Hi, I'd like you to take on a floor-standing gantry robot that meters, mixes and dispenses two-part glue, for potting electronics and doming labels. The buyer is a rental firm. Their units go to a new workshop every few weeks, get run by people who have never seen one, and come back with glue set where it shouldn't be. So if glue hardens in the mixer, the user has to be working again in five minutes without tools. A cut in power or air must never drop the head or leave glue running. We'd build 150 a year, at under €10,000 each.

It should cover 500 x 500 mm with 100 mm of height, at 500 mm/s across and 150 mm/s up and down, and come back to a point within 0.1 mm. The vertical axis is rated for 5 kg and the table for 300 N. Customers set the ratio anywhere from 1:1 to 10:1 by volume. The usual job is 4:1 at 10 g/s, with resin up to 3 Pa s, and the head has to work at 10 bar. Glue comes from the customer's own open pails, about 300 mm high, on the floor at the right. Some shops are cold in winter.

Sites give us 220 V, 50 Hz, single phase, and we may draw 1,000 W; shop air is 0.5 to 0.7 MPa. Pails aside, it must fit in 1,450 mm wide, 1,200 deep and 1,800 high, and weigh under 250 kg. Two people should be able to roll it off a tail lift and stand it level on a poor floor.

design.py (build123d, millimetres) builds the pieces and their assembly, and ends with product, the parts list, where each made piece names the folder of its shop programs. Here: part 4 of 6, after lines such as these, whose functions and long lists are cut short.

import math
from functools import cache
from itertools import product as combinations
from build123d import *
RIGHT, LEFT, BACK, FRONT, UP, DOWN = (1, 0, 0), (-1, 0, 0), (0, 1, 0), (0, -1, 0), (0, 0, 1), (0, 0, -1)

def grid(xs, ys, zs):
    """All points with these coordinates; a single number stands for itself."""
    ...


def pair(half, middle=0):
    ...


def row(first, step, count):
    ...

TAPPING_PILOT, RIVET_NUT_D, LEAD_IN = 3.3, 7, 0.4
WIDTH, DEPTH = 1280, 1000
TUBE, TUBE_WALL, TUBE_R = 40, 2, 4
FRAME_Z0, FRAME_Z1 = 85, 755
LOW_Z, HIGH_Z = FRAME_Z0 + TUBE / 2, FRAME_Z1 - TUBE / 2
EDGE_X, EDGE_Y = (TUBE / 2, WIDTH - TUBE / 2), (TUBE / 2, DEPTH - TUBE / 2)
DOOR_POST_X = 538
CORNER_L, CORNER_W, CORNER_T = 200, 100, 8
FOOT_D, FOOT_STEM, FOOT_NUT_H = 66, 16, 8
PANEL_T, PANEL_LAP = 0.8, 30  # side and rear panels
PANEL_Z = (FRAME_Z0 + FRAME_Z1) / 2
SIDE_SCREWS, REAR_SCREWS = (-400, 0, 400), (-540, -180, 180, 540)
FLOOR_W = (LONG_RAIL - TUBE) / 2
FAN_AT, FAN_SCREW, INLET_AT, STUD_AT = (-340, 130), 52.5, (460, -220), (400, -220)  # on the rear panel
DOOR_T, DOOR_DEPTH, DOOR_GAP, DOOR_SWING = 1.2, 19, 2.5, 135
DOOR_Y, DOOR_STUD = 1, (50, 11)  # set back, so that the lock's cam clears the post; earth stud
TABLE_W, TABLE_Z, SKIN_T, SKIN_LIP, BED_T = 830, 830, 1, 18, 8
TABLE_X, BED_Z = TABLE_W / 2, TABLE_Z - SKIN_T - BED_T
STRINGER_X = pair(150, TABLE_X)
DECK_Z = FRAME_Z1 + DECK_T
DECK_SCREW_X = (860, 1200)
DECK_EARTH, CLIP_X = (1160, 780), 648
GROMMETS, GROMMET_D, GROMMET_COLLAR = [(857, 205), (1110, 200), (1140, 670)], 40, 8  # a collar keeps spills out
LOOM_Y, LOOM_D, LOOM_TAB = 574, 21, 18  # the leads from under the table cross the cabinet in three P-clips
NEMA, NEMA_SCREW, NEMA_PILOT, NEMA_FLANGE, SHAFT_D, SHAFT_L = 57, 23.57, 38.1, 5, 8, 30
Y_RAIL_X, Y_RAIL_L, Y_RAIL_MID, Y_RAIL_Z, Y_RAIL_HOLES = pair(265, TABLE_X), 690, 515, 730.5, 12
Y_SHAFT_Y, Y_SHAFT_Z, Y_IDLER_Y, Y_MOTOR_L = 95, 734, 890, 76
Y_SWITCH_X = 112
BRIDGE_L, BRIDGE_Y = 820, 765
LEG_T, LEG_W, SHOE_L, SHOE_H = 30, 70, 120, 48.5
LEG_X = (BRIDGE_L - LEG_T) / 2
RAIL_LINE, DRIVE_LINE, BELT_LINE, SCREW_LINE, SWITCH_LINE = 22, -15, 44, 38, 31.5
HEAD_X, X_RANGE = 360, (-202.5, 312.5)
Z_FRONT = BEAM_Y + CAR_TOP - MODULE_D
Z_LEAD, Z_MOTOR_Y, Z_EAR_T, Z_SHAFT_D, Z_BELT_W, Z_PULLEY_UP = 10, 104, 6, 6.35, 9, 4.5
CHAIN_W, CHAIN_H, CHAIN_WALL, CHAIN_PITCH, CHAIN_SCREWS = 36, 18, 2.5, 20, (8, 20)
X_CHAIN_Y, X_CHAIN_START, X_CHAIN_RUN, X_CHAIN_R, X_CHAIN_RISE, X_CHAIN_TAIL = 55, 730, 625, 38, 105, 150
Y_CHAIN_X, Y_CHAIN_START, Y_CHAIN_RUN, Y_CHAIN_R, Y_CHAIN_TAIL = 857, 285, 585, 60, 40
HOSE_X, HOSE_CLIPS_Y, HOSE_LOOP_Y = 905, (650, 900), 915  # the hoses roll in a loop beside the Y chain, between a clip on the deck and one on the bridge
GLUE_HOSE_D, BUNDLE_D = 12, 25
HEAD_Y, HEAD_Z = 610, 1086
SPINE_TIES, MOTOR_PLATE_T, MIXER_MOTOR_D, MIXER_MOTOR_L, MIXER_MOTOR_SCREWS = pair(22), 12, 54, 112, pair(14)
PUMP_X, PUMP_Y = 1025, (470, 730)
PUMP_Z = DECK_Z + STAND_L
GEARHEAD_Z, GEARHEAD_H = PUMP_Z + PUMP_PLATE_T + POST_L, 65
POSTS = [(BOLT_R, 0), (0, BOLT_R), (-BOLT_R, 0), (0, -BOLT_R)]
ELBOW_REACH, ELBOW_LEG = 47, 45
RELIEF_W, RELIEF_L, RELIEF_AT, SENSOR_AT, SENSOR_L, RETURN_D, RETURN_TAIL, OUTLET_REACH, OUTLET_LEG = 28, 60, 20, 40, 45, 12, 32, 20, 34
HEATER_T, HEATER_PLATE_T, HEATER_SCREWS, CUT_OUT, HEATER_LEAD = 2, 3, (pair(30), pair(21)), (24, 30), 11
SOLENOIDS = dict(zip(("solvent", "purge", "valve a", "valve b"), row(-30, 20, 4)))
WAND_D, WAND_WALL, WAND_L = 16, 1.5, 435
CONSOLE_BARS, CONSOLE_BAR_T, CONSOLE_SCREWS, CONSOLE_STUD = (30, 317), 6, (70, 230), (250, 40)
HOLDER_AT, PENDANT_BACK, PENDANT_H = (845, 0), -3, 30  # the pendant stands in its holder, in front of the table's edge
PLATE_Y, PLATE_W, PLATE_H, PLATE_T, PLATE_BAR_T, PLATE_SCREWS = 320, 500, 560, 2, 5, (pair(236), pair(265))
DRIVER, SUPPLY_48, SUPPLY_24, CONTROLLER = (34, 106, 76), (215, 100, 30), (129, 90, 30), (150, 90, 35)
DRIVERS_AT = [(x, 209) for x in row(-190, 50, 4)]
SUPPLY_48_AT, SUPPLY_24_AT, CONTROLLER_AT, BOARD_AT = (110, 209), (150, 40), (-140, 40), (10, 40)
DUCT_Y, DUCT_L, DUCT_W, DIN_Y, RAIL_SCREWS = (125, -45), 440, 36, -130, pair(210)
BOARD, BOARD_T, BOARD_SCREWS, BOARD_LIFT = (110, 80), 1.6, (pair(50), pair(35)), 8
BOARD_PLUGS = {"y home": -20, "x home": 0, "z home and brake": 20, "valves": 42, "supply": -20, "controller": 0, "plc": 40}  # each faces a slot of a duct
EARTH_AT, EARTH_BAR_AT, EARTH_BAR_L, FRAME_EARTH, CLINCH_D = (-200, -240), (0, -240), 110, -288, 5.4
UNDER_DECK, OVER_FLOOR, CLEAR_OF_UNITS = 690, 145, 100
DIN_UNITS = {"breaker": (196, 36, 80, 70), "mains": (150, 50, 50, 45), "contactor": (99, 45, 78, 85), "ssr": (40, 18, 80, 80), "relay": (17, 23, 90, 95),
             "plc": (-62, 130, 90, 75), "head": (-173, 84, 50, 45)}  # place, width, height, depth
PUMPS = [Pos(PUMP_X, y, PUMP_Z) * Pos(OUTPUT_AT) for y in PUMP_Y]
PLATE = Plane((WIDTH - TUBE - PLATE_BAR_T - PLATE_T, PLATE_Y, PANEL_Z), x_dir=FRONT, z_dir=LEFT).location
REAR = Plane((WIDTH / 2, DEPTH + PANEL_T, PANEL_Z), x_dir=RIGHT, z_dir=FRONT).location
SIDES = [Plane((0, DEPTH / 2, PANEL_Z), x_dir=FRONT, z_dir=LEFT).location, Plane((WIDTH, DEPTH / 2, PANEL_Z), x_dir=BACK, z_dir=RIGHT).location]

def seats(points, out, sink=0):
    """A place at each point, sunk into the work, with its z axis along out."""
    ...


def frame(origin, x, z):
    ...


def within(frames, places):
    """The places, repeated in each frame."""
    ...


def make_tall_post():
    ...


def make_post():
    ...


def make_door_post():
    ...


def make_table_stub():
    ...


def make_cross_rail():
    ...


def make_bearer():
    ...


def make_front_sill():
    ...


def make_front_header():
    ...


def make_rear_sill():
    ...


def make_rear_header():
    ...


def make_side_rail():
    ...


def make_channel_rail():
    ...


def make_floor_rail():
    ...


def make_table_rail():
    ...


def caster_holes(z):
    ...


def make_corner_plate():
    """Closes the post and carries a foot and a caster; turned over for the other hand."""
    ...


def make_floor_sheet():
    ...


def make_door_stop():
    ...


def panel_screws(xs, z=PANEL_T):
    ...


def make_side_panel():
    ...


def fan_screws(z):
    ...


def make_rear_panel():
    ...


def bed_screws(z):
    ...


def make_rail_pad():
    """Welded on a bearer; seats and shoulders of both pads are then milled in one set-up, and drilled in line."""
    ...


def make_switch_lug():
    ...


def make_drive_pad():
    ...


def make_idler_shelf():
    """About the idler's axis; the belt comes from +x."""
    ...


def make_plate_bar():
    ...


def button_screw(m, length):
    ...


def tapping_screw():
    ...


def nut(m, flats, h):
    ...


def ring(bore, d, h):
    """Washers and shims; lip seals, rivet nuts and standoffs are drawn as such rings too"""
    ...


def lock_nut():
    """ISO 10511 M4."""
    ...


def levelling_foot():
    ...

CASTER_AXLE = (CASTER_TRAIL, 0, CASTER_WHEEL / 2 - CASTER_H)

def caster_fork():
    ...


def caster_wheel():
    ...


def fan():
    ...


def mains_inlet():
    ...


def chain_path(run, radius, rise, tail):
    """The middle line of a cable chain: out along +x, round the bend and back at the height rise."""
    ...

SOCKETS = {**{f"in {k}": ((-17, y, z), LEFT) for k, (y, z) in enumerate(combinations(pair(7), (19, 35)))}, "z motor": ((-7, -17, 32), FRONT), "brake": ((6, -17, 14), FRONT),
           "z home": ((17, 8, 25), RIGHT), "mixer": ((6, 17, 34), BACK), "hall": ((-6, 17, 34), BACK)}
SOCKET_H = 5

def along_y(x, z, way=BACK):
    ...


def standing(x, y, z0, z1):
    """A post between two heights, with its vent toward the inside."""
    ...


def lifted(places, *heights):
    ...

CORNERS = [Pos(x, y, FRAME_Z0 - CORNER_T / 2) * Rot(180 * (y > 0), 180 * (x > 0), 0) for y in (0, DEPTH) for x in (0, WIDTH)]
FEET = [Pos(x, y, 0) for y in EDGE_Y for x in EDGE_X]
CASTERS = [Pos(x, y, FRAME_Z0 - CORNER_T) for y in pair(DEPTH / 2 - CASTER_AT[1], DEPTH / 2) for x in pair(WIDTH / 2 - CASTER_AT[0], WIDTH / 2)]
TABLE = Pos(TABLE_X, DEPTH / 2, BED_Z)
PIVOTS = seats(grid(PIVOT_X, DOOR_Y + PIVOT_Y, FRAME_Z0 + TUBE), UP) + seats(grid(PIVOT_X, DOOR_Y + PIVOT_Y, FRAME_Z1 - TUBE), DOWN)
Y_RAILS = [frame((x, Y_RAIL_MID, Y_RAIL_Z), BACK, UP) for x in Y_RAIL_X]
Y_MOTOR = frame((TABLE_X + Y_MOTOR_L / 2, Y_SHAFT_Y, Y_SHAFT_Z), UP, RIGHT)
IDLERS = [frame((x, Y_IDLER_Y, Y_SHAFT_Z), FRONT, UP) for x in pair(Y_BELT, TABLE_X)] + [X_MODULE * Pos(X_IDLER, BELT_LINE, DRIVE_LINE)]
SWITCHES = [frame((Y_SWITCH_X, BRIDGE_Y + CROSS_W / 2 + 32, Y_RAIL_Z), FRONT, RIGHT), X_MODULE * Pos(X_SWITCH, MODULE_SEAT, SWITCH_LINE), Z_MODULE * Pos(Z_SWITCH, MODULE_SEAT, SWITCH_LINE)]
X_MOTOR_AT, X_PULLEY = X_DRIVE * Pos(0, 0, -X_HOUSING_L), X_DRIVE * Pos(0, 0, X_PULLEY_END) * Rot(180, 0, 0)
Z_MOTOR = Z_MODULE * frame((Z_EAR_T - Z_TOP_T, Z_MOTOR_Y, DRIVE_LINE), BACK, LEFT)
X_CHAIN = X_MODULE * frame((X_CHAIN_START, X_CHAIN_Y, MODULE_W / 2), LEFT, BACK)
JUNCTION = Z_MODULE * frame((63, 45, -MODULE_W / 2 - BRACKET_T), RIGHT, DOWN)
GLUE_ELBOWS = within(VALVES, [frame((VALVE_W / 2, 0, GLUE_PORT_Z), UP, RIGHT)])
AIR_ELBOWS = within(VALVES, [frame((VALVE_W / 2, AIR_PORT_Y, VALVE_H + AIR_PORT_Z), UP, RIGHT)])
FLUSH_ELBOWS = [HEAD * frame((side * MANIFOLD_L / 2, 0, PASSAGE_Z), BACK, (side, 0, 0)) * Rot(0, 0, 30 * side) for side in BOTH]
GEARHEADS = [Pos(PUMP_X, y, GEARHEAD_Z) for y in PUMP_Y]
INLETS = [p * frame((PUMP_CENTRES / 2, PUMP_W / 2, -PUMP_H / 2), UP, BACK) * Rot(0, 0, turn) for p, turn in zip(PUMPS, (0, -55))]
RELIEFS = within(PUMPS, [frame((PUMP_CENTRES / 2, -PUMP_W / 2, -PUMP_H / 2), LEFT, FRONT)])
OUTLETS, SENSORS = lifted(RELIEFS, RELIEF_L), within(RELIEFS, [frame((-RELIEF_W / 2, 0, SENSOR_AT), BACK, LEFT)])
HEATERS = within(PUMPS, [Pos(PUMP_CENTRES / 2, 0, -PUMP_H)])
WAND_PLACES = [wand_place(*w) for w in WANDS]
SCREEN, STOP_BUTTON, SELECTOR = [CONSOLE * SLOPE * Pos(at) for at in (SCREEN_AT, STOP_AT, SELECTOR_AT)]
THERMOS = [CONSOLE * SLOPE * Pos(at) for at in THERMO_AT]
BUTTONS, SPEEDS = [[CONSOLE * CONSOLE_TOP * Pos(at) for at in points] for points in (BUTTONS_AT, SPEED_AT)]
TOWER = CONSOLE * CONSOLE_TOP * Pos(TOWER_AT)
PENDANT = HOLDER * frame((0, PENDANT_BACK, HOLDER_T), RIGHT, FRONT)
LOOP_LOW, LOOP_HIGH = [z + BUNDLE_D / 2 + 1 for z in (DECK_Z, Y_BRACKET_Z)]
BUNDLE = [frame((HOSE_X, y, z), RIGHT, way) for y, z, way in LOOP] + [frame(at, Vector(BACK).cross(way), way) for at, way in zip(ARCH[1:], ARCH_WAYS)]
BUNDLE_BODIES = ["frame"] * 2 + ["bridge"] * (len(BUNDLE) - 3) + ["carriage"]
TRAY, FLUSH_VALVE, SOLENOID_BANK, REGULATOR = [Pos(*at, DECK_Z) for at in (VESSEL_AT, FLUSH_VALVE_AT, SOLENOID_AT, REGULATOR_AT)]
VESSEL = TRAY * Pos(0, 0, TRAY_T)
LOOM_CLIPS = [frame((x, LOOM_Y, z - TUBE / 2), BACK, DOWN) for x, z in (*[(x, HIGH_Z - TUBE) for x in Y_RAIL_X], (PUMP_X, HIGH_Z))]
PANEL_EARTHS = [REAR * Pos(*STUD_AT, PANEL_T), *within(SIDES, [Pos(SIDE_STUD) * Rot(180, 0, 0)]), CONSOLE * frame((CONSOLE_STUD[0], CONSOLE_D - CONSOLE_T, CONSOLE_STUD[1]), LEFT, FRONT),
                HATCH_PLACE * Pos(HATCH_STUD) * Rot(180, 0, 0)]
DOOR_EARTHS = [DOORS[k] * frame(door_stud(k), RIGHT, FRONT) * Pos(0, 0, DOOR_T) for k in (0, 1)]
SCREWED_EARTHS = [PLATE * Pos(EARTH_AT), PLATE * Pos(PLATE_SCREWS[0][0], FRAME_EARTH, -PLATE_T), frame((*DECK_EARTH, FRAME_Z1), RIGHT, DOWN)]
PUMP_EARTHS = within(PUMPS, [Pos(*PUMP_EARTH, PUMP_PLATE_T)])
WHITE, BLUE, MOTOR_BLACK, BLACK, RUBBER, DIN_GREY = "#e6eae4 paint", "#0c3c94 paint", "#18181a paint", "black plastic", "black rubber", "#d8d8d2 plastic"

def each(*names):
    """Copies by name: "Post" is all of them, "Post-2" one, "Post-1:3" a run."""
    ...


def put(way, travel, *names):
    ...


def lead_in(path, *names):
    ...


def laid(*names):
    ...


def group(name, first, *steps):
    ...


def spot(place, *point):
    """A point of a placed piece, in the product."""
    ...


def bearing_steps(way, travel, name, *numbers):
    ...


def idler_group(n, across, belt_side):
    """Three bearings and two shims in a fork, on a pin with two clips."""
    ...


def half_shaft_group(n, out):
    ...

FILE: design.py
def valve_group(n, out):
    return [group(f"piston {n}", [f"Valve piston-{n}"], put(UP, 20, f"Piston seal-{n}")), group(f"plug {n}", [f"Cylinder plug-{n}"], put(DOWN, 20, f"Plug seal-{n}")),
            group(f"valve {n}", [f"Valve body-{n}"], put(UP, 20, f"Rod seal-{2 * n - 1}"), put(UP, 20, f"Gland ring-{n}"), put(UP, 20, f"Rod seal-{2 * n}"),
                  put(UP, 20, f"Valve cylinder-{n}"), put(UP, 80, f"Cylinder screw-{2 * n - 1}:{2 * n}"), put(DOWN, 20, f"Valve seat-{n}"), put(DOWN, 80, f"Valve rod-{n}"),
                  put(UP, 60, f"Valve spring-{n}"), put(UP, 45, f"@piston {n}"), put(UP, 20, f"@plug {n}"), put(out, 20, f"Glue elbow-{n}", f"Air elbow-{n}"))]


def pump_group(n, name):
    four = f"{4 * n - 3}:{4 * n}"
    return group(f"pump {n}", [f"Pump plate-{n}"], put(UP, 20, f"Motor post-{four}"), put(DOWN, 40, f"Post screw-{four}"),
                 put(DOWN, 70, f"{name} pump", f"{name} drive gear", f"{name} idler gear"), put(UP, 110, f"Pump earth lug-{n}"), put(UP, 110, f"Pump screw-{four}"), put(UP, 80, f"Pump coupling-{n}"),
                 lead_in([(14, 0, 0), (0, 0, 80)], f"Pump coupling screw-{n}"), *[put(DOWN, 20, f"{part}-{n}") for part in ("Pump heater", "Heater plate", "Heater clip")],
                 put(DOWN, 30, f"Heater screw-{four}"), put(BACK, 30, f"Inlet elbow-{n}"), put(FRONT, 50, f"Relief valve-{n}"), put(RIGHT, 60, f"Pressure sensor-{n}"), put(FRONT, 30, f"Outlet elbow-{n}"),
                 put(DOWN, 100, f"Pump stand-{four}"), put(UP, 120, f"Pump plate screw-{four}"), put(UP, 50, f"Gearmotor-{n}", f"Gearmotor shaft-{n}"),
                 *[lead_in([(0, 0, 82), (x / 4, y / 4, 0), (0, 0, 160)], f"Gearmotor {part}-{4 * n - 3 + k}") for k, (x, y) in enumerate(POSTS) for part in ("washer", "screw")])


OUT_OF_SLOPE = (0, -1, 1)
ORDER = [
    # The frame is welded from the floor up, then coated
    {"put": each("Front sill")}, put(LEFT, 60, "Tall post-1"), put(RIGHT, 60, "Post-1"), put(BACK, 60, "Side rail-1:2", "Floor rail"),
    put(BACK, 60, "Tall post-2", "Post-2"), put(BACK, 60, "Rear sill"), put(DOWN, 40, "Corner plate"), put(DOWN, 40, "Weld nut"), put(UP, 780, "Floor sheet"),
    put(FRONT, 60, "Door post"), put(UP, 260, "Door stop"), put(UP, 130, "Front header", "Rear header"), put(UP, 130, "Channel rail", "Side rail-3", "Cross rail-1"),
    lead_in([(-30, 0, 0), (0, 0, 740)], "Plate bar"), put(FRONT, 1000, "Bearer"), put(UP, 130, "Rail pad", "Drive pad"), put(UP, 140, "Idler shelf", "Switch lug"),
    put(UP, 90, "Table stub"), put(UP, 60, "Table rail"), put(UP, 60, "Cross rail-2:3"),
    put(UP, 100, "Bed nut", "Deck nut"), lead_in([(0, 0, 20), (0, -40, 0)], "Hinge nut-1:2"), lead_in([(0, 0, -20), (0, -40, 0)], "Hinge nut-3:4"),
    put(DOWN, 40, "Caster fork", "Caster wheel"), put(DOWN, 90, "Caster screw"), put(DOWN, 80, "Foot nut"), put(DOWN, 120, "Foot"),
    # Y axis
    put(UP, 110, "Y rail"), put(UP, 130, "Y rail screw"), lead_in([(0, -680, 0), (0, 0, 110)], "Y guide block-2", "Y guide block-4"),
    lead_in([(0, -600, 0), (0, 0, 110)], "Y guide block-1", "Y guide block-3"), put(UP, 110, "Home switch-1"), put(UP, 110, "Switch screw-1:2"),
    put(UP, 110, "Stop block"), put(UP, 140, "Stop screw"), lead_in([(0, 10, 0), (0, 0, 80)], "Y buffer-1", "Y buffer-3"), lead_in([(0, -10, 0), (0, 0, 80)], "Y buffer-2", "Y buffer-4"),
    put(UP, 130, "Y motor mount"), lead_in([(0, 40, 0), (0, 0, 110)], "Mount screw", "Drive dowel-1:2"), lead_in([(-35, 0, 0), (0, 10, 0), (0, 0, 130)], "Y motor", "Y motor rotor"),
    lead_in([(-90, 0, 0), (0, 0, 130)], "Y motor screw"), lead_in([(-20, 0, 0), (0, 0, 110)], "Y coupling-1"), lead_in([(20, 0, 0), (0, 0, 110)], "Y coupling-2"),
    half_shaft_group(1, LEFT), half_shaft_group(2, RIGHT),
    lead_in([(-15, 0, 0), (0, 0, -150), (0, -200, 0)], "@half shaft 1"), lead_in([(15, 0, 0), (0, 0, -150), (130, 0, 0), (0, -200, 0)], "@half shaft 2"),
    lead_in([(0, 70, 0), (0, 0, -100), (0, 920, 0)], "Pillow screw"), lead_in([(0, 23, 0), (0, 0, -100), (0, 970, 0)], "Drive dowel-3:6"), put(UP, 100, "Y coupling screw"),
    idler_group(1, RIGHT, FRONT), idler_group(2, RIGHT, FRONT), put(UP, 130, "@idler 1", "@idler 2"), laid("Y belt"),
    lead_in([(0, 0, -60), (0, 120, 0)], "Fork lock screw-1:2"), put(BACK, 100, "Y tension screw"),
    put(UP, 100, "Belt anchor-1:2"), lead_in([(0, 0, -3), (35, 0, 0), (0, 0, -100)], "Belt clamp-1"), lead_in([(0, 0, -3), (-35, 0, 0), (0, 0, -100)], "Belt clamp-2"),
    put(UP, 100, "Clamp screw-1:8"), put(LEFT, 860, "Cross plate"), put(UP, 90, "Cross plate screw"), lead_in([(0, 0, -110), (0, 300, 0)], "Anchor screw"),
    put(UP, 100, "Home flag-1"), lead_in([(0, 12, 0), (0, 0, 70)], "Flag screw-1:2"),
    lead_in([(0, 10, 0), (0, 0, 110)], "Lead clip"), lead_in([(0, 15, 0), (0, 0, 110)], "Clip screw"),
    *[lead_in([(0, 0, -80), (0, 450, 0)], name) for name in ("Loom clip", "Loom screw")],
    # Table and uprights
    put(LEFT, 60, "Channel trim-1"), lead_in([(40, 0, 0), (0, 0, 90)], "Channel trim-2"), put(UP, 90, "Trim screw"), put(UP, 80, "Deck"), put(UP, 90, "Deck screw", "Grommet", "Chain grommet"),
    put(UP, 30, "Bed"), put(UP, 40, "Bed screw"), put(UP, 30, "Table skin"), put(UP, 20, "Skin screw"),
    group("left leg", ["Upright shoe-1"], put(DOWN, 20, "Shoe dowel-1", "Shoe pin-1"), put(UP, 20, "Shoe dowel-2", "Shoe pin-2"), put(UP, 20, "Left upright"),
          put(DOWN, 80, "Upright screw-1:2"), put(UP, 20, "Upright dowel-1", "Upright pin-1"), put(RIGHT, 20, "Upright cheek-1"), put(RIGHT, 30, "Cheek screw-1:4")),
    group("right leg", ["Upright shoe-2"], put(DOWN, 20, "Shoe dowel-3", "Shoe pin-3"), put(UP, 20, "Shoe dowel-4", "Shoe pin-4"), put(UP, 20, "Right upright"),
          put(DOWN, 80, "Upright screw-3:4"), put(UP, 20, "Upright dowel-2", "Upright pin-2"), put(LEFT, 20, "Upright cheek-2"), put(LEFT, 30, "Cheek screw-5:8")),
    put(UP, 80, "@left leg", "@right leg"), put(UP, 300, "Shoe screw"),
    # X module, on the bench
    idler_group(3, BACK, RIGHT),
    group("x motor", ["X drive housing"], *bearing_steps(FRONT, 40, "X bearing", 1), put(FRONT, 40, "X bearing sleeve"), *bearing_steps(FRONT, 30, "X bearing", 2),
          put(BACK, 100, "X drive shaft"), put(FRONT, 35, "X shim"), put(FRONT, 35, "X pulley"), put(RIGHT, 40, "X pulley screw"), put(BACK, 45, "X coupling"),
          put(BACK, 30, "X motor", "X motor rotor"), put(RIGHT, 40, "X coupling screw")),
    group("x module", ["Beam"], put(FRONT, 50, "X rail"), put(FRONT, 70, "X rail screw"), put(RIGHT, 460, "X guide block-1"), put(RIGHT, 460, "X guide block-2"),
          put(FRONT, 60, "Home switch-2"), put(FRONT, 60, "Switch screw-3:4"), put(BACK, 50, "@x motor"), put(BACK, 150, "X motor screw"), put(FRONT, 60, "@idler 3"),
          put(FRONT, 60, "Belt anchor-3"), laid("X belt"), lead_in([(0, 0, 4), (0, -60, 0)], "Belt clamp-3"), put(DOWN, 50, "Clamp screw-9:12", "Fork lock screw-3"),
          put(LEFT, 30, "Left end block"), put(RIGHT, 30, "Right end block"), put(LEFT, 60, "Beam screw-1:3", "X tension screw"), put(RIGHT, 50, "Beam screw-4:6"),
          group("x carriage", ["X carriage"], put(LEFT, 30, "Home flag-2"), put(LEFT, 50, "Flag screw-3:4"), put(FRONT, 20, "Carriage dowel", "Carriage pin"),
                *[put(out, 20, f"X {name}-{n}") for n, out in ((1, LEFT), (2, RIGHT)) for name in ("stop spacer", "buffer")]),
          put(FRONT, 50, "@x carriage"), put(FRONT, 50, "Carriage screw"), put(FRONT, 30, "Beam cover"), put(FRONT, 30, "Beam cover screw")),
    put(UP, 30, "@x module"), put(UP, 130, "End block screw"),
    # Z module, on the carriage
    put(FRONT, 30, "Z body"), put(FRONT, 80, "Z body screw"), put(FRONT, 50, "Z rail"), put(FRONT, 70, "Z rail screw"), put(UP, 220, "Z guide block-2"), put(UP, 150, "Z guide block-1"),
    put(FRONT, 60, "Home switch-3"), put(FRONT, 60, "Switch screw-5:6"), put(UP, 20, "Z dowel-1:2"), put(DOWN, 20, "Z dowel-3:4"),
    group("z foot", ["Z foot plate"], *bearing_steps(UP, 20, "Floating bearing", 1), put(UP, 20, "Z foot buffer")), put(DOWN, 30, "@z foot"), put(DOWN, 40, "Z foot screw"),
    group("ball screw", ["Ball screw", "Ball nut"], put(DOWN, 220, "Nut block"), put(UP, 180, "Ball nut screw")), lead_in([(0, 0, 15), (0, -80, 0)], "@ball screw"),
    group("z motor", ["Z motor", "Z motor rotor"]),
    group("z top", ["Z top plate"], *bearing_steps(UP, 30, "Fixed bearing", 1, 2), put(UP, 20, "Keeper washer"), put(UP, 20, "Keeper screw"), put(DOWN, 50, "@z motor"),
          put(UP, 40, "Z motor screw"), put(DOWN, 110, "Z motor nut")),
    put(DOWN, 30, "Screw circlip"), put(UP, 130, "@z top"), put(UP, 60, "Z top screw"), put(UP, 30, "Z shim"), put(UP, 30, "Z lock nut"),
    group("z belt", ["Z pulley"], laid("Z belt")), put(UP, 30, "@z belt"),  # both pulleys go on inside the belt
    put(FRONT, 50, "Z pulley screw-1"), put(BACK, 50, "Z pulley screw-2"), put(UP, 40, "Hood post"), put(UP, 40, "Belt hood"), put(UP, 20, "Hood screw"),
    group("z slide", ["Z slide"], put(UP, 30, "Z flag"), put(UP, 50, "Flag screw-5:6"), put(FRONT, 20, "Slide dowel", "Slide pin"), put(UP, 20, "Z buffer")),
    put(FRONT, 50, "@z slide"), put(FRONT, 50, "Slide screw", "Nut block screw"), put(FRONT, 30, "Z cover"), put(FRONT, 30, "Z cover screw"),
    put(FRONT, 30, "Head plate"), put(FRONT, 40, "Head plate screw"),
    # Mixing head, on the bench
    *valve_group(1, LEFT), *valve_group(2, RIGHT),
    group("spindle", ["Mixer shaft"], *bearing_steps(UP, 30, "Mixer bearing", 1, 2), put(DOWN, 70, "Mixer housing"), put(UP, 20, "Mixer snap ring"), put(UP, 20, "Mixer shim"), put(UP, 20, "Mixer coupling"),
          put(FRONT, 30, "Mixer coupling screw-1")),
    group("mixer drive", ["Mixer motor plate"], put(UP, 40, "Mixer motor", "Mixer motor rotor"), put(DOWN, 50, "Mixer motor screw")),
    group("head", ["Manifold"], put(DOWN, 25, "Shaft seal"), put(UP, 20, "Seat seal"), put(UP, 50, "@spindle"), put(UP, 70, "Housing screw"),
          put(LEFT, 40, "Flush elbow-1"), put(RIGHT, 40, "Flush elbow-2"),  # their legs swing round where the glue elbows will stand
          put(UP, 70, "@valve 1", "@valve 2"), put(DOWN, 50, "Valve screw"), put(BACK, 20, "Head spine"), put(BACK, 30, "Spine tie-1", "Spine tie-3"),
          put(UP, 70, "@mixer drive"), put(BACK, 30, "Spine tie-2", "Spine tie-4"), put(FRONT, 40, "Mixer coupling screw-2")),
    put(FRONT, 40, "@head"), put(FRONT, 90, "Spine screw"),
    group("mixer", ["Mixer tube", "Mixer rotor"], put(UP, 20, "Mixer seal")), lead_in([(0, 0, -25), (0, -60, 0)], "@mixer"), lead_in([(0, 0, -131), (0, -60, 0)], "Mixer nut"),
    # Cable chains
    put(LEFT, 60, "X chain bracket"), put(LEFT, 30, "Junction box"), put(LEFT, 80, "Box screw"), put(RIGHT, 30, "Y chain bracket"), put(RIGHT, 70, "Y bracket screw"),
    put(UP, 40, "Hose clip"), put(UP, 40, "Hose clip screw"),
    laid("X cable chain"), laid("Y cable chain"), put(UP, 60, "X chain screw", "Y chain screw"),
    # Pumps and air
    pump_group(1, "Resin"), pump_group(2, "Hardener"), put(UP, 100, "@pump 1", "@pump 2"), put(DOWN, 90, "Stand screw"),
    put(UP, 100, "Solenoid bank", "Air regulator", "Flush valve", "Drip tray"), put(UP, 140, "Solenoid screw", "Regulator screw", "Flush valve screw", "Tray washer"),
    put(UP, 130, "Flush vessel"), put(UP, 230, "Vessel screw"),
    # Console and electrics
    group("console", ["Console shell"], put(LEFT, 20, "Console side"), put(RIGHT, 20, "Hatch side"), put(DOWN, 20, "Console bar"),
          put(OUT_OF_SLOPE, 100, "Touch screen", "Screen glass"), put(OUT_OF_SLOPE, 100, "Temperature controller"), put(OUT_OF_SLOPE, 70, "Stop button", "Stop button head"),
          put(OUT_OF_SLOPE, 70, "Selector", "Selector knob"), lead_in([(0, 28, -28), (28, 0, 0), (0, 0, -200)], "Screen clip"), lead_in([(0, 58, -58), (0, 0, -200)], "Controller clip"),
          lead_in([(0, 32, -32), (0, 0, -150)], "Ring nut-1:2"), put(UP, 110, "Speed controller", "Push button"), put(DOWN, 260, "Speed clip-1"),
          lead_in([(0, 0, -100), (17.5, 0, 0), (0, 0, -160)], "Speed clip-2"), lead_in([(0, 0, -50), (20, 0, 0), (0, 0, -210)], "Ring nut-3:5"),
          put(UP, 30, "Signal tower", "Green lens", "Amber lens", "Top lens"), put(UP, 40, "Tower screw"), put(DOWN, 260, "Tower nut"),
          put(BACK, 30, "Earth stud-4"), *[lead_in([(0, -20, 0), (0, 0, -80)], name) for name in ("Panel earth lug-4", "Earth nut-4")]),
    put(UP, 60, "@console"), put(DOWN, 70, "Console screw"),
    group("hatch", ["Hatch"], put(RIGHT, 30, "Earth stud-5"), put(LEFT, 30, "Panel earth lug-5"), put(LEFT, 30, "Earth nut-5")), put(RIGHT, 30, "@hatch"), put(RIGHT, 30, "Hatch screw"),
    group("electrics", ["Electrical plate"], put(RIGHT, 20, "Standoff", "Clinch nut"), put(LEFT, 30, "Interface board"), put(LEFT, 30, "Board screw"),
          put(LEFT, 40, "Stepper driver", "Mixer driver", "Drive supply", "Control supply", "Path controller", "Wiring duct", "DIN rail", "Earth bar", "Earth lug-1"),
          put(LEFT, 100, "Unit screw", "Duct screw", "Earth screw-1"), put(LEFT, 100, "Breaker", "Contactor", "Safety relay", "Heater relay", "PLC", "Mains terminals", "Terminal strip")),
    lead_in([(-20, 0, 0), (0, -600, 0)], "@electrics"), *[lead_in([(-140, 0, 0), (0, 0, 10), (0, -600, 0)], *names) for names in (("Plate screw", "Earth lug-2"), ("Earth screw-2",))],
    *[lead_in([(0, 0, -70), (200, 0, 0)], name) for name in ("Earth lug-3", "Earth screw-3")],
    # Panels, doors and what stands by
    *[group(f"door {n}", [name], put(DOWN, 20, f"Door stud-{n}"), *[lead_in([(0, 0, 15), (0, 30, 0)], f"{part}-{5 + n}") for part in ("Panel earth lug", "Earth nut")])
      for n, name in ((1, "Left door"), (2, "Right door"))],
    put(FRONT, 40, "Hinge washer"), put(FRONT, 40, "@door 1", "@door 2"),
    *[lead_in([(0, 0, up), (0, 30, 0), (0, 0, 2 * up), (inward, 0, 0), (0, 1000, 0)], f"Hinge pin-{k + 1}") for k, (up, inward) in enumerate(combinations((30, -30), (300, -300)))],
    put(FRONT, 60, "Lock barrel-1", "Lock plug-1"), put(FRONT, 60, "Lock barrel-2", "Lock plug-2"), *[put(BACK, 1020, name) for name in ("Lock nut", "Lock cam", "Cam washer", "Cam screw")],
    group("rear panel", ["Rear panel"], put(FRONT, 30, "Fan"), put(BACK, 30, "Fan screw", "Mains inlet", "Earth stud-1"), put(FRONT, 30, "Panel earth lug-1"), put(FRONT, 30, "Earth nut-1", "Fan nut")),
    put(BACK, 50, "@rear panel"), put(BACK, 30, "Rear panel screw"),
    *[group(f"side {n}", [f"Side panel-{n}"], put(out, 30, f"Earth stud-{n + 1}"), put(inward, 30, f"Panel earth lug-{n + 1}"), put(inward, 30, f"Earth nut-{n + 1}"))
      for n, out, inward in ((1, LEFT, RIGHT), (2, RIGHT, LEFT))],
    put(LEFT, 30, "@side 1"), put(RIGHT, 30, "@side 2"), put(LEFT, 30, "Side panel screw-1:6"), put(RIGHT, 30, "Side panel screw-7:12"),
    put(UP, 60, "Pendant holder"), put(UP, 60, "Holder screw"), put(UP, 50, "Pendant", "Pendant display", "Pendant plug"), put(UP, 50, "Pail"),
    *[group(f"wand {n}", [f"Wand-{n}"], put(Plane(place).z_dir, 30, f"Hose clamp-{n}"), put(-Plane(place).z_dir, 80, f"Strainer-{n}")) for n, place in enumerate(WAND_PLACES, 1)],
    put(UP, 320, "@wand 1"), put(UP, 320, "@wand 2"),
]


# ================================================================ Cables and hoses
def station(body, point, way):
    return [body, [round(v, 1) for v in Vector(point)], [round(v, 3) for v in Vector(way).normalized()]]


def bent(d, body, *corners):
    """A lead that runs straight between its corners, and turns at a radius of 3.3 diameters."""
    points = [Vector(c) for c in corners]
    out = [station(body, points[0], points[1] - points[0])]
    for a, b, c in zip(points, points[1:], points[2:]):
        before, after = (b - a).normalized(), (c - b).normalized()
        reach = 3.3 * d * math.tan(math.radians(before.get_angle(after)) / 2)
        out += [station(body, b - before * reach, before), station(body, b + after * reach, after)]
    return out + [station(body, points[-1], points[-1] - points[-2])]


def hung(body, first, points, last):
    """A hose that curves freely through its points; first and last: its way at the ends."""
    points = [Vector(p) for p in points]
    ways = [first, *[(b - a).normalized() + (c - b).normalized() for a, b, c in zip(points, points[1:], points[2:])], last]
    return [station(body, p, way) for p, way in zip(points, ways)]


def cable(d, finish, *runs):
    stations = [s for run in runs for s in run]
    return {"d": d, "finish": finish, "through": [s for k, s in enumerate(stations) if k == 0 or math.dist(s[1], stations[k - 1][1]) > 1]}


def on_plate(u, v, w):
    return (PLATE * Pos(u, v, w)).position


def terminal(unit, u, w, side=1):
    """From the middle of a duct to a unit on the plate; side: 1 for its upper face, -1 for its lower."""
    middle, h = UNIT_ROWS[unit]
    v = middle + side * h / 2
    return [on_plate(u, min(DUCT_Y, key=lambda y: abs(y - v)), w), on_plate(u, v, w)]


def wire(d, finish, w, start, end):
    """From unit to unit along the ducts, w over the plate."""
    a, b = terminal(*start[:2], w, *start[2:]), terminal(*end[:2], w, *end[2:])
    round_end = [on_plate(math.copysign(DUCT_L / 2 + 22, start[1] + end[1]), p.Z - PANEL_Z, w) for p in (a[0], b[0])]
    return cable(d, finish, bent(d, "frame", a[1], a[0], *(round_end if abs(a[0].Z - b[0].Z) > 1 else []), b[0], b[1]))


def to_plate(level, w, unit, u, side=1, end=-1):
    """Under the deck at a level, down the plate's edge and into a duct; end: 1 for the edge at the door, -1 for the far one."""
    duct, face = terminal(unit, u, w, side)
    edge = end * (LOOM_Y - PLATE_Y)
    return [on_plate(edge, level - PANEL_Z, CLEAR_OF_UNITS), on_plate(edge, level - PANEL_Z, w), on_plate(edge, duct.Z - PANEL_Z, w), duct, face]


def loom(k, first, *target):
    """The k-th of four leads through the P-clips from the first on. It climbs on its way, so that drips leave it before the plate."""
    off = Vector(0, 5, 0).rotate(Axis.X, 90 * k)
    a, b, c = [(clip * Pos(0, 0, LOOM_D / 2 + 1)).position + off for clip in LOOM_CLIPS]
    return [(a, b)[first] - Vector(38, 0), b + Vector(170, 0), c - Vector(40, 0), *to_plate(c.Z, *target)]


def through(grommet, k, top, level):
    """Down through a grommet, in the k-th of 19 places."""
    at = Vector(GROMMETS[grommet]) + Vector(0 if k == 0 else 7.5 if k < 7 else 13.5, 0).rotate(Axis.Z, 60 * k + 30 * (6 < k < 13))
    return [(at.X, at.Y, top), (at.X, at.Y, level)]


def console_lead(d, finish, k, place, point, *target):
    """From the back of an instrument down to the plate."""
    start, level = place * Pos(*point), UNDER_DECK - 8 * k
    return cable(d, finish, bent(d, "frame", start.position, (start * Pos(0, 0, -4.5 * d)).position, *through(1, k, DECK_Z + 30, level), *to_plate(level, *target)))


def chain_lead(k, *target):
    """The k-th cable, from the plate up through the deck, and along the Y chain to its moving end."""
    d, lane = CHAIN_CABLES[k]
    x, low, level = Y_CHAIN_X + lane, DECK_Z + CHAIN_H / 2, UNDER_DECK - 7 * k
    turn, high, (top, under) = Y_CHAIN_START + Y_CHAIN_RUN, low + 2 * Y_CHAIN_R, through(0, (3, 2, 4, 1, 5, 6)[k], DECK_Z, level)
    return [*bent(d, "frame", *to_plate(level, *target)[::-1], under, (*top[:2], DECK_Z - 10)),
            *hung("frame", UP, [top, (x, top[1] + 30, DECK_Z + 30), (x, Y_CHAIN_START + 18, low)], BACK),
            *hung("bridge", BACK, [(x, turn, low), (x, turn + Y_CHAIN_R, low + Y_CHAIN_R), (x, turn, high)], FRONT)], (x, turn - 10, high)


def riser(k):
    """Where the k-th cable runs up behind the right upright."""
    return TABLE_X + LEG_X + 3 + CHAIN_CABLES[k][1], BRIDGE_Y + LEG_W / 2 + 10


def up_the_bridge(k, target, *corners):
    """Out of the Y chain, and up behind the right upright."""
    run, (x, y, z) = chain_lead(k, *target)
    return run + bent(CHAIN_CABLES[k][0], "bridge", (x, y, z), (x, riser(k)[1], z), (*riser(k), z + 70), *corners)


def socket(name, off=0):
    """A point before a socket of the junction box."""
    at, out = SOCKETS[name]
    return spot(JUNCTION, *(Vector(at) + Vector(out) * (SOCKET_H + off)))


def head_cable(k, w, u):
    """From the head's terminal strip through both chains to the junction box."""
    d, lane = CHAIN_CABLES[k]
    path, lane = chain_path(X_CHAIN_RUN, X_CHAIN_R, X_CHAIN_RISE, X_CHAIN_TAIL), lane + 5
    start, end = spot(X_CHAIN, 0, CHAIN_H / 2, lane), spot(X_CHAIN, X_CHAIN_RUN - X_CHAIN_TAIL + 20, CHAIN_H / 2 + X_CHAIN_RISE, lane)
    bend = [station("carriage", spot(X_CHAIN, *(path @ s + Vector(0, 0, lane))), (-(path % s).X, 0, (path % s).Y)) for s in [(X_CHAIN_RUN + n) / path.length for n in row(0, 36, 6)]]
    box = socket(f"in {k}")
    return cable(d, RUBBER, up_the_bridge(k, (w, "head", u), (*riser(k), start[2]), (start[0] + 12, *start[1:]), (start[0] - 15, *start[1:])), bend,
                 bent(d, "carriage", end, (end[0] + 44 + lane, end[1], end[2]), (box[0], box[1], end[2]), box))


def bundle(across, back):
    """One hose of the tied bundle, which rolls from the deck to the bridge and arches from there to the head."""
    return [station(body, spot(place, across, back, 0), Plane(place).z_dir) for body, place in zip(BUNDLE_BODIES, BUNDLE)]


def tie(k):
    """A nylon tie round the bundle."""
    places = [BUNDLE[k] * Rot(0, 0, turn) * Pos(BUNDLE_D / 2 + 1.5, 0, 0) for turn in row(0, 60, 7)]
    return cable(3, "white plastic", [station(BUNDLE_BODIES[k], place.position, Plane(place).y_dir) for place in places])


def to_clip(d, across, back, *corners):
    """A hose from its corners over the deck, between the pumps, into its place in the bundle."""
    x, y, z = spot(BUNDLE[0], across, back, 0)
    return bent(d, "frame", *corners, (x, y - 5 * d - 10, z), (x, y, z)) + bundle(across, back)


def air_port(name, up=0):
    return spot(SOLENOID_BANK, -8, SOLENOIDS[name], 54 + up)


def glue_hose(k, across, corners, way, points):
    return cable(GLUE_HOSE_D, PTFE_HOSE, to_clip(GLUE_HOSE_D, across, 0, spot(OUTLETS[k], OUTLET_LEG, 0, OUTLET_REACH), *corners), hung("head", way, [*points, spot(GLUE_ELBOWS[k], 28, 0, 17)], DOWN))


def return_hose(k, *corners):
    """From the relief valve, under the pump, to its inlet."""
    return cable(RETURN_D, PTFE_HOSE, bent(RETURN_D, "frame", spot(RELIEFS[k], 0, RETURN_TAIL, RELIEF_AT), spot(RELIEFS[k], 0, RETURN_TAIL + 42, RELIEF_AT), *corners,
                                           spot(INLETS[k], -RETURN_TAIL - 42, 0, ELBOW_REACH), spot(INLETS[k], -RETURN_TAIL, 0, ELBOW_REACH)))


def flush_hose(k, across, way, points):
    x, y, z = spot(FLUSH_VALVE, -28, 14 * k - 7, 14)
    end = FLUSH_ELBOWS[k] * Pos(18, 0, 9)
    return cable(4, PTFE_HOSE, to_clip(4, across, 8.5, (x, y, z), (x - 60, y, z)), hung("head", way, [*points, end.position + Vector(0, 14, 26), end.position], -Plane(end).x_dir))


def valve_air(k, back, points):
    name = ("valve a", "valve b")[k]
    return cable(6, RUBBER, to_clip(6, 0, back, air_port(name), air_port(name, 34), (1104 - 7 * k, 740, DECK_Z + 50), (1104 - 7 * k, 602, LOOP_LOW - back)),
                 hung("head", (-1, -0.2, -0.9), [*points, spot(AIR_ELBOWS[k], 18, 0, 7)], DOWN))


def suction(k, points):
    inlet, wand = INLETS[k] * Pos(ELBOW_LEG, 0, ELBOW_REACH), WAND_PLACES[1 - k] * Pos(0, 0, WAND_L - 3)
    return cable(20, "#cfe4d6 plastic", hung("frame", Plane(inlet).x_dir, [inlet.position, *points, wand.position], -Plane(wand).z_dir))


def pump_leads(k):
    """Motor to its speed controller, heater to its relay, thermocouple to its controller, pressure sensor to the PLC."""
    x, y, _ = spot(GEARHEADS[k], -39, 39, 0)
    speed, thermo, low = spot(SPEEDS[k], 0, -20, -95), THERMOS[k] * Pos(10, 0, -78), UNDER_DECK - 110 - 20 * k
    pad = lambda out, side: spot(HEATERS[k], CUT_OUT[0] / 2 + out, side * HEATER_LEAD, -HEATER_T - HEATER_PLATE_T - 3.5)
    clear = (1112, LOOM_Y)
    return [cable(7, RUBBER, bent(7, "frame", (x, y, GEARHEAD_Z + 90), (x, y, PUMP_Z + 75), *([(x, 585, PUMP_Z + 45), (1125, 585, PUMP_Z + 20)] if k == 0 else
                                  [(x + 20, y + 50, PUMP_Z + 50), (x + 140, y + 50, PUMP_Z + 35)]), *through(2, 1 + k, PUMP_Z - 10, low), (*clear, low),
                                  *through(1, 11 + k, DECK_Z + 50, low)[::-1], (speed[0], speed[1], speed[2] - 40), speed)),
            cable(5, "#b5482a plastic", bent(5, "frame", pad(0, 1), pad(52, 1), *[(1103, 600, DECK_Z + 70)] * (k == 0), *through(2, 3 + k, DECK_Z + 66, low - 10),
                                             *to_plate(low - 10, 22, "ssr", 40 + 20 * k))),
            cable(3, "stainless steel", bent(3, "frame", pad(0, -1), pad(44, -1), *[(1095, 600, DECK_Z + 60)] * (k == 0), *through(2, 5 + k, DECK_Z + 56, low + 8), (*clear, low + 8),
                                             *through(1, 9 + k, DECK_Z + 60, low + 8)[::-1], spot(thermo, 0, 0, -20), thermo.position)),
            cable(4, SIGNAL, bent(4, "frame", spot(SENSORS[k], 0, 0, SENSOR_L), spot(SENSORS[k], 0, 0, SENSOR_L + 15), *[(1113, 590, DECK_Z + 120)] * (k == 0),
                                  *through(2, 8 + k, DECK_Z + 112, low + 16), *to_plate(low + 16, 36, "plc", -120 + 20 * k)))]


def deck_lead(d, finish, k, *corners, to):
    """From a unit on the deck down through the grommet beside the pumps."""
    level = UNDER_DECK - 4 * k
    return cable(d, finish, bent(d, "frame", *corners, *through(2, k, DECK_Z + 40, level), *to_plate(level, *to)))


def earth(k, *corners):
    """From the k-th way of the earth bar, over the floor to its corners."""
    way = on_plate(EARTH_BAR_AT[0] - 45 + 10 * k, EARTH_BAR_AT[1] - 4.5, 7)
    return bent(3.5, "frame", way, (way.X, way.Y, OVER_FLOOR), (way.X - 28 - 4 * k, way.Y, OVER_FLOOR), *corners)


def onto(lug, rise=30):
    """The last two corners of a wire that ends on a lug."""
    return spot(lug, 14, 0, rise), spot(lug, 14, 0, 1)


def door_earth(k, body):
    """Its loop lets the door swing."""
    x, y, z = spot(DOOR_EARTHS[k], 14, 0, 1)
    return cable(3.5, EARTH, earth(2 + 7 * k, (x, 190, OVER_FLOOR)), hung(body, (0, -1, 1.5), [(x, 130, 200), (x, 70, 250), (x, y + 8, 200), (x, y, z)], DOWN))


def pump_earth(k):
    x, y, z = spot(PUMP_EARTHS[k], 18, 0, 0.5)
    return cable(3.5, EARTH, earth(5 + k, *through(2, 7 + 3 * k, DECK_Z + 64, OVER_FLOOR)[::-1], *[(x + 21, 600, DECK_Z + 64)] * (k == 0),
                                   (x + 21, y, DECK_Z + 64), (x + 21, y, z), (x, y, z)))


def mixer_lead(d, name, back):
    """Arches over the head, which gives it the slack for the Z travel."""
    return cable(d, "#4a2420 plastic", hung("head", RIGHT, [(HEAD_X + MIXER_MOTOR_D / 2, HEAD_Y + back, 1200), (412, 622 + back, 1228), (398, 640 + back, 1285)], (-0.6, 0.2, 0.8)),
                 hung("carriage", (-1, 0, -0.2), [(330, 650 + back, 1310 + back / 2), (280, 645 + back, 1280), (266, 645, 1225 - back), socket(name)], BACK))


UNIT_ROWS = {"driver": (DRIVERS_AT[0][1], DRIVER[1]), "48 V": (SUPPLY_48_AT[1], SUPPLY_48[1]), "24 V": (SUPPLY_24_AT[1], SUPPLY_24[1]),
             "controller": (CONTROLLER_AT[1], CONTROLLER[1]), "board": (BOARD_AT[1], BOARD[1]), **{k: (DIN_Y, unit[2]) for k, unit in DIN_UNITS.items()}}
MAINS, DC, SIGNAL, EARTH, PTFE_HOSE, AIR_HOSE = "#6a4428 plastic", "#c02820 plastic", "#8e9498 plastic", "#7cb020 plastic", "#d6ccb8 plastic", "#3078c8 plastic"
DRIVER_SLOTS = (-180, -140, -80, -40)  # Y, X, Z, mixer
HEAD_SLOTS = row(-200, 20, 4)
INLET = spot(REAR, *INLET_AT, 24)
Y_SWITCH_AT, X_SWITCH_AT, Z_SWITCH_AT = [spot(place, 0, -7, 0) for place in SWITCHES]
CHAIN_CABLES = [(5, -12.5), (5, -7.2), (4, -2.4), (4, 1.9), (3, 5.7), (6, 11)]  # diameter and lane: Z motor, mixer motor, Hall sensors, brake and Z home, X home, X motor

# Rails. 220 V 50 Hz, 4.5 A: C20 inlet, C10 breaker with residual trip, main selector, on the 8 mains terminals; it feeds the 24 V supply, and
#   through the contactor the 48 V supply, both heater relays and both speed controllers.
#   The stop button drops the safety relay, and with it the contactor and the interface board: the brake bites and the valves shut.
#   48 V 7.3 A: the Y, X and Z drivers (4, 4 and 3 A a phase) and the mixer driver (2.2 A, 5 A peak).
#   24 V 4.5 A: path controller, PLC, screen, safety relay, tower, fan and, through the safety relay, the interface board.
# Y motor: driver 1, 4 x 0.75 mm2 under the table. X motor: driver 2, 4 x 0.5 mm2 and the bridge's earth in the Y chain (R60, 10 diameters).
# Head: four screened chain cables (R38, at least 7.6 diameters) from the 20-pole terminal strip, which carries no mains, to the junction box:
#   Z motor (driver 3) 4 x 0.34 mm2; mixer motor and the head's earth 4 x 0.34 mm2; Hall sensors (mixer driver) 5 x 0.14 mm2;
#   Z brake and Z home switch (board) 5 x 0.14 mm2. That is 18 poles, and two for the screens. Without power the brake holds and the valves shut.
# X and Y home switches: board, 3 x 0.14 mm2. Solenoids for valve A, valve B, solvent and purge air: board, 5 x 0.5 mm2.
# Pump motors, their tachogenerators and their earth: speed controllers, 6 x 0.75 mm2. Heaters: heater relays; thermocouples: temperature controllers.
# Dosing: the speed controllers stay powered. Over 6 x 0.14 mm2 each, the PLC gives run, brake and a 0 to 10 V set-point that follows the path speed,
#   and counts the speed pulses (180 a pump turn: 0.05 cc of resin). It stops both pumps if the counts leave the ratio, if a pressure sensor
#   reads over 12 bar or if the air switch drops out under 0.5 MPa. Behind that, each relief valve returns the glue to its pump's inlet at 15 bar.
# Flush: solvent, then air, through both passages of the manifold and the mixer; a shot to waste fills them again.
# Earth, 2.5 mm2: inlet to plate and rear panel; from the earth bar one wire each to frame, side panels, doors, deck, console and pumps.
# A cable of several cores is drawn as one lead, and ends on one face of its unit
# Push buttons, tower, screen, float switch, air switch and pressure sensors: PLC. Pendant: path controller. Fan: 24 V supply.
CABLES = [
    # Resin and hardener (braided PTFE 12 x 9, smooth inside and convoluted outside, 30 bar, bends to R25), air for the valves, flush
    suction(0, [(1054, 575, 1028), (1130, 590, 1066), (1257, 590, 963), (1504, 570, 651), (1591, 540, 572), (1700, 510, 518), (1808, 505, 466), (1854, 544, 402)]),
    suction(1, [(950, 826, 975), (990, 830, 1078), (1125, 820, 1115), (1311, 800, 927), (1547, 790, 736), (1620, 835, 610), (1660, 880, 480)]),
    return_hose(0), return_hose(1, spot(PUMPS[1], 100, 5, -128)),
    glue_hose(0, GLUE_HOSE_D / 2, [spot(OUTLETS[0], 86, 0, OUTLET_REACH), (940, 450, LOOP_LOW)], (-1, -0.2, -0.5), [(425, 638, 1470), (356, 623, 1422), (304, 613, 1352), (285, 611, 1274)]),
    glue_hose(1, -GLUE_HOSE_D / 2, [spot(OUTLETS[1], 86, 0, OUTLET_REACH), (940, 520, 872), (HOSE_X - GLUE_HOSE_D / 2, 510, LOOP_LOW)], (-1, -0.3, -1.1), [(456, 636, 1456), (427, 620, 1386), (424, 606, 1288)]),
    valve_air(0, 7, [(425, 647, 1466), (357, 632, 1416), (307, 622, 1348), (293, 612, 1274)]),
    valve_air(1, -7, [(464, 636, 1448), (470, 640, 1370), (472, 640, 1300), (440, 626, 1240)]),
    flush_hose(0, -5.2, (-1, -0.2, -0.6), [(425, 650, 1459), (358, 638, 1412), (306, 630, 1346), (290, 630, 1270)]),
    flush_hose(1, 5.2, (-1, -0.2, -1.2), [(464, 652, 1450), (474, 650, 1310), (440, 646, 1235)]),
    *[tie(k) for k in (3, 6, 7, 8, 10, 12, 13)],
    cable(8, AIR_HOSE, bent(8, "frame", spot(REGULATOR, -27, 0, 75), spot(REGULATOR, -90, 0, 75), spot(SOLENOID_BANK, -90, 86, 8), spot(SOLENOID_BANK, 0, 86, 8), spot(SOLENOID_BANK, 0, 56, 8))),
    cable(6, AIR_HOSE, bent(6, "frame", spot(SOLENOID_BANK, 10, -56, 8), spot(SOLENOID_BANK, 10, -76, 8), (1255, 670, DECK_Z + 8), (1255, 600, DECK_Z + 198), spot(VESSEL, 35, 80, 196), spot(VESSEL, 35, 34, 196))),
    cable(6, PTFE_HOSE, bent(6, "frame", spot(VESSEL, -20, 47, 198), spot(VESSEL, -20, 144, 198), spot(FLUSH_VALVE, 0, -46, 22), spot(FLUSH_VALVE, 0, -24, 22))),

    cable(4, AIR_HOSE, bent(4, "frame", air_port("solvent"), air_port("solvent", 36), spot(FLUSH_VALVE, 0, 0, 90), spot(FLUSH_VALVE, 0, 0, 70))),
    cable(6, AIR_HOSE, bent(6, "frame", air_port("purge"), air_port("purge", 52), spot(FLUSH_VALVE, 0, 60, 106), spot(FLUSH_VALVE, 0, 60, 22), spot(FLUSH_VALVE, 0, 24, 22))),
    # Axes
    cable(6, RUBBER, bent(6, "frame", spot(Y_MOTOR, 0, -NEMA / 2, -60), spot(Y_MOTOR, 0, -70, -60), spot(Y_MOTOR, -70, -70, -60), *loom(2, 1, 8, "driver", DRIVER_SLOTS[0], -1))),
    cable(3, SIGNAL, bent(3, "frame", Y_SWITCH_AT, (Y_SWITCH_X, 900, Y_SWITCH_AT[2]), (Y_SWITCH_X, 900, 668), *loom(1, 0, 14, "board", BOARD_PLUGS["y home"]))),
    cable(6, RUBBER, up_the_bridge(5, (16, "driver", DRIVER_SLOTS[1], -1), (*riser(5), 1010), spot(X_MOTOR_AT, 53, 0, -45), spot(X_MOTOR_AT, NEMA / 2, 0, -45))),
    cable(3, SIGNAL, up_the_bridge(4, (14, "board", BOARD_PLUGS["x home"]), (*riser(4), X_SWITCH_AT[2]), (X_SWITCH_AT[0] - 10, riser(4)[1], X_SWITCH_AT[2]),
                                   (X_SWITCH_AT[0] - 10, X_SWITCH_AT[1], X_SWITCH_AT[2]), X_SWITCH_AT)),
    *[head_cable(k, 8 + 6 * k, u) for k, u in enumerate(HEAD_SLOTS)],
    cable(6, RUBBER, bent(6, "carriage", socket("z motor"), socket("z motor", 116), (HEAD_X + DRIVE_LINE, 840, 1225), spot(Z_MOTOR, NEMA / 2, 0, -44))),
    cable(4, DC, bent(4, "carriage", socket("brake"), (292, Z_FRONT + Z_MOTOR_Y, 1191), (HEAD_X + DRIVE_LINE - 27.5, Z_FRONT + Z_MOTOR_Y, 1191))),
    cable(3, SIGNAL, bent(3, "carriage", Z_SWITCH_AT, spot(SWITCHES[2], -10, -7, 0), spot(SWITCHES[2], -10, 36, 0), spot(SWITCHES[2], 86, 36, 0), spot(SWITCHES[2], 86, 36, -110.5), socket("z home", 15.5), socket("z home"))),
    mixer_lead(5, "mixer", 4), mixer_lead(4, "hall", -4),
    # Pumps, air valves, air switch, float switch, fan
    *pump_leads(0), *pump_leads(1),
    deck_lead(5, RUBBER, 0, spot(SOLENOID_BANK, 32, -39, 30), spot(SOLENOID_BANK, 32, -70, 30), to=(14, "board", BOARD_PLUGS["valves"])),
    deck_lead(4, SIGNAL, 13, spot(REGULATOR, -15, -32, 75), spot(REGULATOR, -48, -32, 75), to=(30, "plc", -80)),
    deck_lead(4, SIGNAL, 17, spot(VESSEL, -40, 10, 184), spot(VESSEL, -40, 10, 204), spot(VESSEL, -45, 160, 204), to=(24, "plc", -80)),
    cable(4, DC, bent(4, "frame", spot(REAR, FAN_AT[0] + 60, FAN_AT[1], 14), spot(REAR, FAN_AT[0] + 120, FAN_AT[1], 14), *loom(0, 1, 20, "24 V", 100))),
    # Console and pendant
    console_lead(6, SIGNAL, 0, SCREEN, (60, 0, -32), 8, "plc", -60), console_lead(5, DC, 1, STOP_BUTTON, (0, 0, -42), 14, "relay", 20),
    console_lead(7, MAINS, 2, SELECTOR, (0, 0, -42), 22, "mains", 160, 1, 1), console_lead(6, SIGNAL, 3, TOWER, (0, 0, 2), 28, "plc", -40),
    console_lead(4, SIGNAL, 4, BUTTONS[2], (0, 0, -42), 34, "plc", -20),
    *[console_lead(6, MAINS, 5 + k, THERMOS[k], (-10, 0, -78), 34, "ssr", 40 + 20 * k, 1, 1) for k in (0, 1)],
    *[console_lead(6, MAINS, 7 + k, SPEEDS[k], (0, 20, -95), 29 + 7 * k, "contactor", 100, 1, 1) for k in (0, 1)],
    *[console_lead(4, SIGNAL, 14 + k, SPEEDS[k], (0, 0, -95), 14 + 6 * k, "plc", -100) for k in (0, 1)],
    *[cable(4, SIGNAL, bent(4, "frame", spot(a, 4, 0, -42), spot(a, 4, 0, -62), spot(b, -5, 0, -62), spot(b, -5, 0, -42))) for a, b in zip(BUTTONS, BUTTONS[1:])],
    cable(5, RUBBER, hung("frame", DOWN, [spot(PENDANT, 0, -32, PENDANT_H / 2), (845, -18, 460), (816, -18, 391), (747, -18, 362), (678, -18, 391), (650, -18, 460),
                                          (650, -18, 690), (652, -18, 750), (CLIP_X, 10, 767)], BACK),
          bent(5, "frame", (CLIP_X, 20, 767), (CLIP_X, TUBE + 3.5, 767), (CLIP_X, TUBE + 3.5, 658), *loom(3, 1, 28, "controller", -200))),
    # Mains, earth and the wiring on the plate
    cable(7, MAINS, bent(7, "frame", INLET, (INLET[0], 720, INLET[2]), on_plate(-270, INLET_AT[1], 34), on_plate(200, INLET_AT[1], 34), on_plate(200, DIN_Y - 40, 34))),
    cable(3.5, EARTH, bent(3.5, "frame", (INLET[0] + 8, INLET[1], INLET[2] - 6), (INLET[0] + 8, 720, INLET[2] - 6), on_plate(EARTH_AT[0] + 14, EARTH_AT[1], 19), on_plate(EARTH_AT[0] + 14, EARTH_AT[1], 1))),
    cable(3.5, EARTH, bent(3.5, "frame", (INLET[0] - 8, INLET[1], INLET[2] - 6), (INLET[0] - 8, 955, INLET[2] - 6), spot(REAR, STUD_AT[0] + 14, STUD_AT[1], 45), spot(REAR, STUD_AT[0] + 14, STUD_AT[1], 2))),
    cable(3.5, EARTH, bent(3.5, "frame", on_plate(EARTH_AT[0] + 16, EARTH_AT[1], 2), on_plate(EARTH_AT[0] + 50, EARTH_AT[1], 9), on_plate(EARTH_BAR_AT[0] - EARTH_BAR_L / 2, EARTH_AT[1], 9))),
    cable(3.5, EARTH, bent(3.5, "frame", on_plate(EARTH_BAR_AT[0] + EARTH_BAR_L / 2, EARTH_AT[1], 9), on_plate(140, EARTH_AT[1], 9), on_plate(140, DIN_Y - 25, 9))),
    cable(3.5, EARTH, earth(0, *onto(SCREWED_EARTHS[1], 12))),
    cable(3.5, EARTH, earth(8, *onto(PANEL_EARTHS[1], 60))), cable(3.5, EARTH, earth(1, *onto(PANEL_EARTHS[2], 50))), door_earth(0, "left door"), door_earth(1, "right door"),
    cable(3.5, EARTH, earth(7, spot(SCREWED_EARTHS[2], 14, 0, FRAME_Z1 - OVER_FLOOR), spot(SCREWED_EARTHS[2], 14, 0, 1))), pump_earth(0), pump_earth(1),
    cable(3.5, EARTH, earth(4, *through(1, 13, DECK_Z + CONSOLE_STUD[1], OVER_FLOOR)[::-1], *onto(PANEL_EARTHS[3]))),
    cable(3.5, EARTH, bent(3.5, "frame", *onto(PANEL_EARTHS[3], 20)[::-1], (1170, 130, DECK_Z + 30), *onto(PANEL_EARTHS[4]))),  # with the slack to lay the hatch aside
    wire(6, MAINS, 8, ("breaker", 200), ("mains", 160)), wire(6, MAINS, 15, ("mains", 140), ("contactor", 100)), wire(6, MAINS, 29, ("mains", 140), ("24 V", 200, -1)),
    wire(6, MAINS, 22, ("contactor", 100), ("48 V", 200, -1)), wire(5, MAINS, 8, ("contactor", 100), ("ssr", 60)), wire(5, MAINS, 15, ("contactor", 80), ("ssr", 40)),
    wire(4, SIGNAL, 28, ("plc", -20), ("relay", 20)),
    *[wire(4, DC, 6 + 6 * k, ("48 V", 20 + 20 * k, -1), ("driver", u, -1)) for k, u in enumerate(DRIVER_SLOTS)],
    *[wire(4, SIGNAL, 30, ("controller", u), ("driver", slot, -1)) for u, slot in zip((-140, -100, -120), DRIVER_SLOTS)],
    wire(4, SIGNAL, 36, ("plc", -60), ("driver", DRIVER_SLOTS[3], -1)), wire(5, RUBBER, 15, ("head", HEAD_SLOTS[0]), ("driver", DRIVER_SLOTS[2], -1)),
    wire(5, RUBBER, 29, ("head", HEAD_SLOTS[1]), ("driver", DRIVER_SLOTS[3], -1)), wire(4, SIGNAL, 8, ("head", HEAD_SLOTS[2]), ("driver", DRIVER_SLOTS[3], -1)),
    wire(4, SIGNAL, 14, ("head", HEAD_SLOTS[3]), ("board", BOARD_PLUGS["z home and brake"])),
    wire(4, DC, 14, ("relay", 20), ("board", BOARD_PLUGS["supply"], -1)), wire(4, DC, 20, ("24 V", 120, -1), ("controller", -100, -1)), wire(4, DC, 26, ("24 V", 140, -1), ("plc", 0)),
    wire(4, DC, 8, ("24 V", 160, -1), ("relay", 20)), wire(4, DC, 36, ("relay", 20), ("contactor", 80)), wire(5, SIGNAL, 14, ("plc", 0), ("board", BOARD_PLUGS["plc"], -1)),
    wire(4, SIGNAL, 14, ("board", BOARD_PLUGS["controller"], -1), ("controller", -80, -1)), wire(4, SIGNAL, 30, ("plc", -60), ("controller", -120, -1)),
]


def copies(piece, places):
    return [place * piece for place in places]


if __name__ == "__main__":
    assembly = Compound(children=[
        # Frame
        Pos(WIDTH / 2, EDGE_Y[0], LOW_Z) * make_front_sill(),  # Front sill-1
        Pos(WIDTH / 2, EDGE_Y[1], LOW_Z) * make_rear_sill(),  # Rear sill-1
        Pos(WIDTH / 2, EDGE_Y[0], HIGH_Z) * make_front_header(),  # Front header-1
        Pos(WIDTH / 2, EDGE_Y[1], HIGH_Z) * make_rear_header(),  # Rear header-1
        *copies(make_tall_post(), [standing(EDGE_X[0], y, FRAME_Z0, BED_Z) for y in EDGE_Y]),  # Tall post
        *copies(make_post(), [standing(EDGE_X[1], y, FRAME_Z0, FRAME_Z1) for y in EDGE_Y]),  # Post
        standing(DOOR_POST_X, EDGE_Y[0], FRAME_Z0, FRAME_Z1) * make_door_post(),  # Door post-1
        *copies(make_side_rail(), [along_y(EDGE_X[0], LOW_Z), along_y(EDGE_X[1], LOW_Z, FRONT), along_y(EDGE_X[1], HIGH_Z, FRONT)]),  # Side rail
        *copies(make_channel_rail(), [along_y(x, HIGH_Z) for x in (TUBE / 2, TABLE_W - TUBE / 2)]),  # Channel rail
        along_y(WIDTH / 2, LOW_Z) * make_floor_rail(),  # Floor rail-1
        *copies(make_cross_rail(), [along_y(PUMP_X, HIGH_Z), *[along_y(x, BED_Z - TUBE / 2) for x in STRINGER_X]]),  # Cross rail
        *copies(make_table_stub(), [standing(TABLE_W - TUBE / 2, y, FRAME_Z1, BED_Z) for y in EDGE_Y]),  # Table stub
        *copies(make_table_rail(), [Pos(TABLE_X, y, BED_Z - TUBE / 2) for y in EDGE_Y]),  # Table rail
        *copies(make_bearer(), [along_y(x, HIGH_Z - TUBE) for x in Y_RAIL_X]),  # Bearer
        *copies(make_rail_pad(), Y_RAILS),  # Rail pad
        Pos(SWITCHES[0].position) * make_switch_lug(),  # Switch lug-1
        Pos(TABLE_X, TUBE, Y_SHAFT_Z) * make_drive_pad(),  # Drive pad-1
        *copies(make_idler_shelf(), IDLERS[:2]),  # Idler shelf
        *copies(make_corner_plate(), CORNERS),  # Corner plate
        *copies(make_floor_sheet(), [Pos(x, DEPTH / 2, FRAME_Z0 + TUBE_R) for x in pair((FLOOR_W + TUBE) / 2, WIDTH / 2)]),  # Floor sheet
        *copies(make_door_stop(), [frame((x, DOOR_Y + DOOR_DEPTH, PANEL_Z + 100), RIGHT, BACK) for x in pair(TUBE / 2 + 8, DOOR_POST_X)]),  # Door stop
        *copies(make_plate_bar(), within(PLATE, [Pos(x, 0, -PLATE_T - PLATE_BAR_T) for x in PLATE_SCREWS[0]])),  # Plate bar
        *copies(nut(FOOT_STEM, 24, FOOT_NUT_H), lifted(FEET, FRAME_Z0 - CORNER_T - FOOT_NUT_H)),  # Weld nut
        *copies(nut(FOOT_STEM, 24, FOOT_NUT_H), lifted(FEET, FRAME_Z0 - CORNER_T - 2 * FOOT_NUT_H)),  # Foot nut
        *copies(levelling_foot(), FEET),  # Foot
        *copies(caster_fork(), CASTERS),  # Caster fork
        *copies(caster_wheel(), within(CASTERS, [Pos(CASTER_AXLE) * Rot(90, 0, 0)])),  # Caster wheel
        *copies(button_screw(6, 10), within(CASTERS, seats(caster_holes(-2.5), DOWN))),  # Caster screw
        *copies(ring(5, RIVET_NUT_D, 12), within(TABLE, seats(bed_screws(0), UP, 12))),  # Bed nut
        *copies(ring(5, RIVET_NUT_D, 12), seats(grid(DECK_SCREW_X, EDGE_Y, FRAME_Z1), UP, 12)),  # Deck nut
        *copies(ring(5, RIVET_NUT_D, 12), lifted(PIVOTS, -12)),  # Hinge nut
        # Panels and doors
        *copies(make_side_panel(), SIDES),  # Side panel
        REAR * make_rear_panel(),  # Rear panel-1
        *copies(tapping_screw(), within(SIDES, seats(panel_screws(SIDE_SCREWS), UP))),  # Side panel screw
        *copies(tapping_screw(), within(REAR, seats(panel_screws(REAR_SCREWS, 0), DOWN))),  # Rear panel screw
        REAR * Pos(*FAN_AT, PANEL_T) * fan(),  # Fan-1
        *copies(button_screw(4, 35), within(REAR, seats(fan_screws(0), DOWN))),  # Fan screw
        *copies(lock_nut(), within(REAR, seats(fan_screws(PANEL_T + 25), UP))),  # Fan nut
        REAR * Pos(INLET_AT) * Rot(180, 0, 0) * mains_inlet(),  # Mains inlet-1
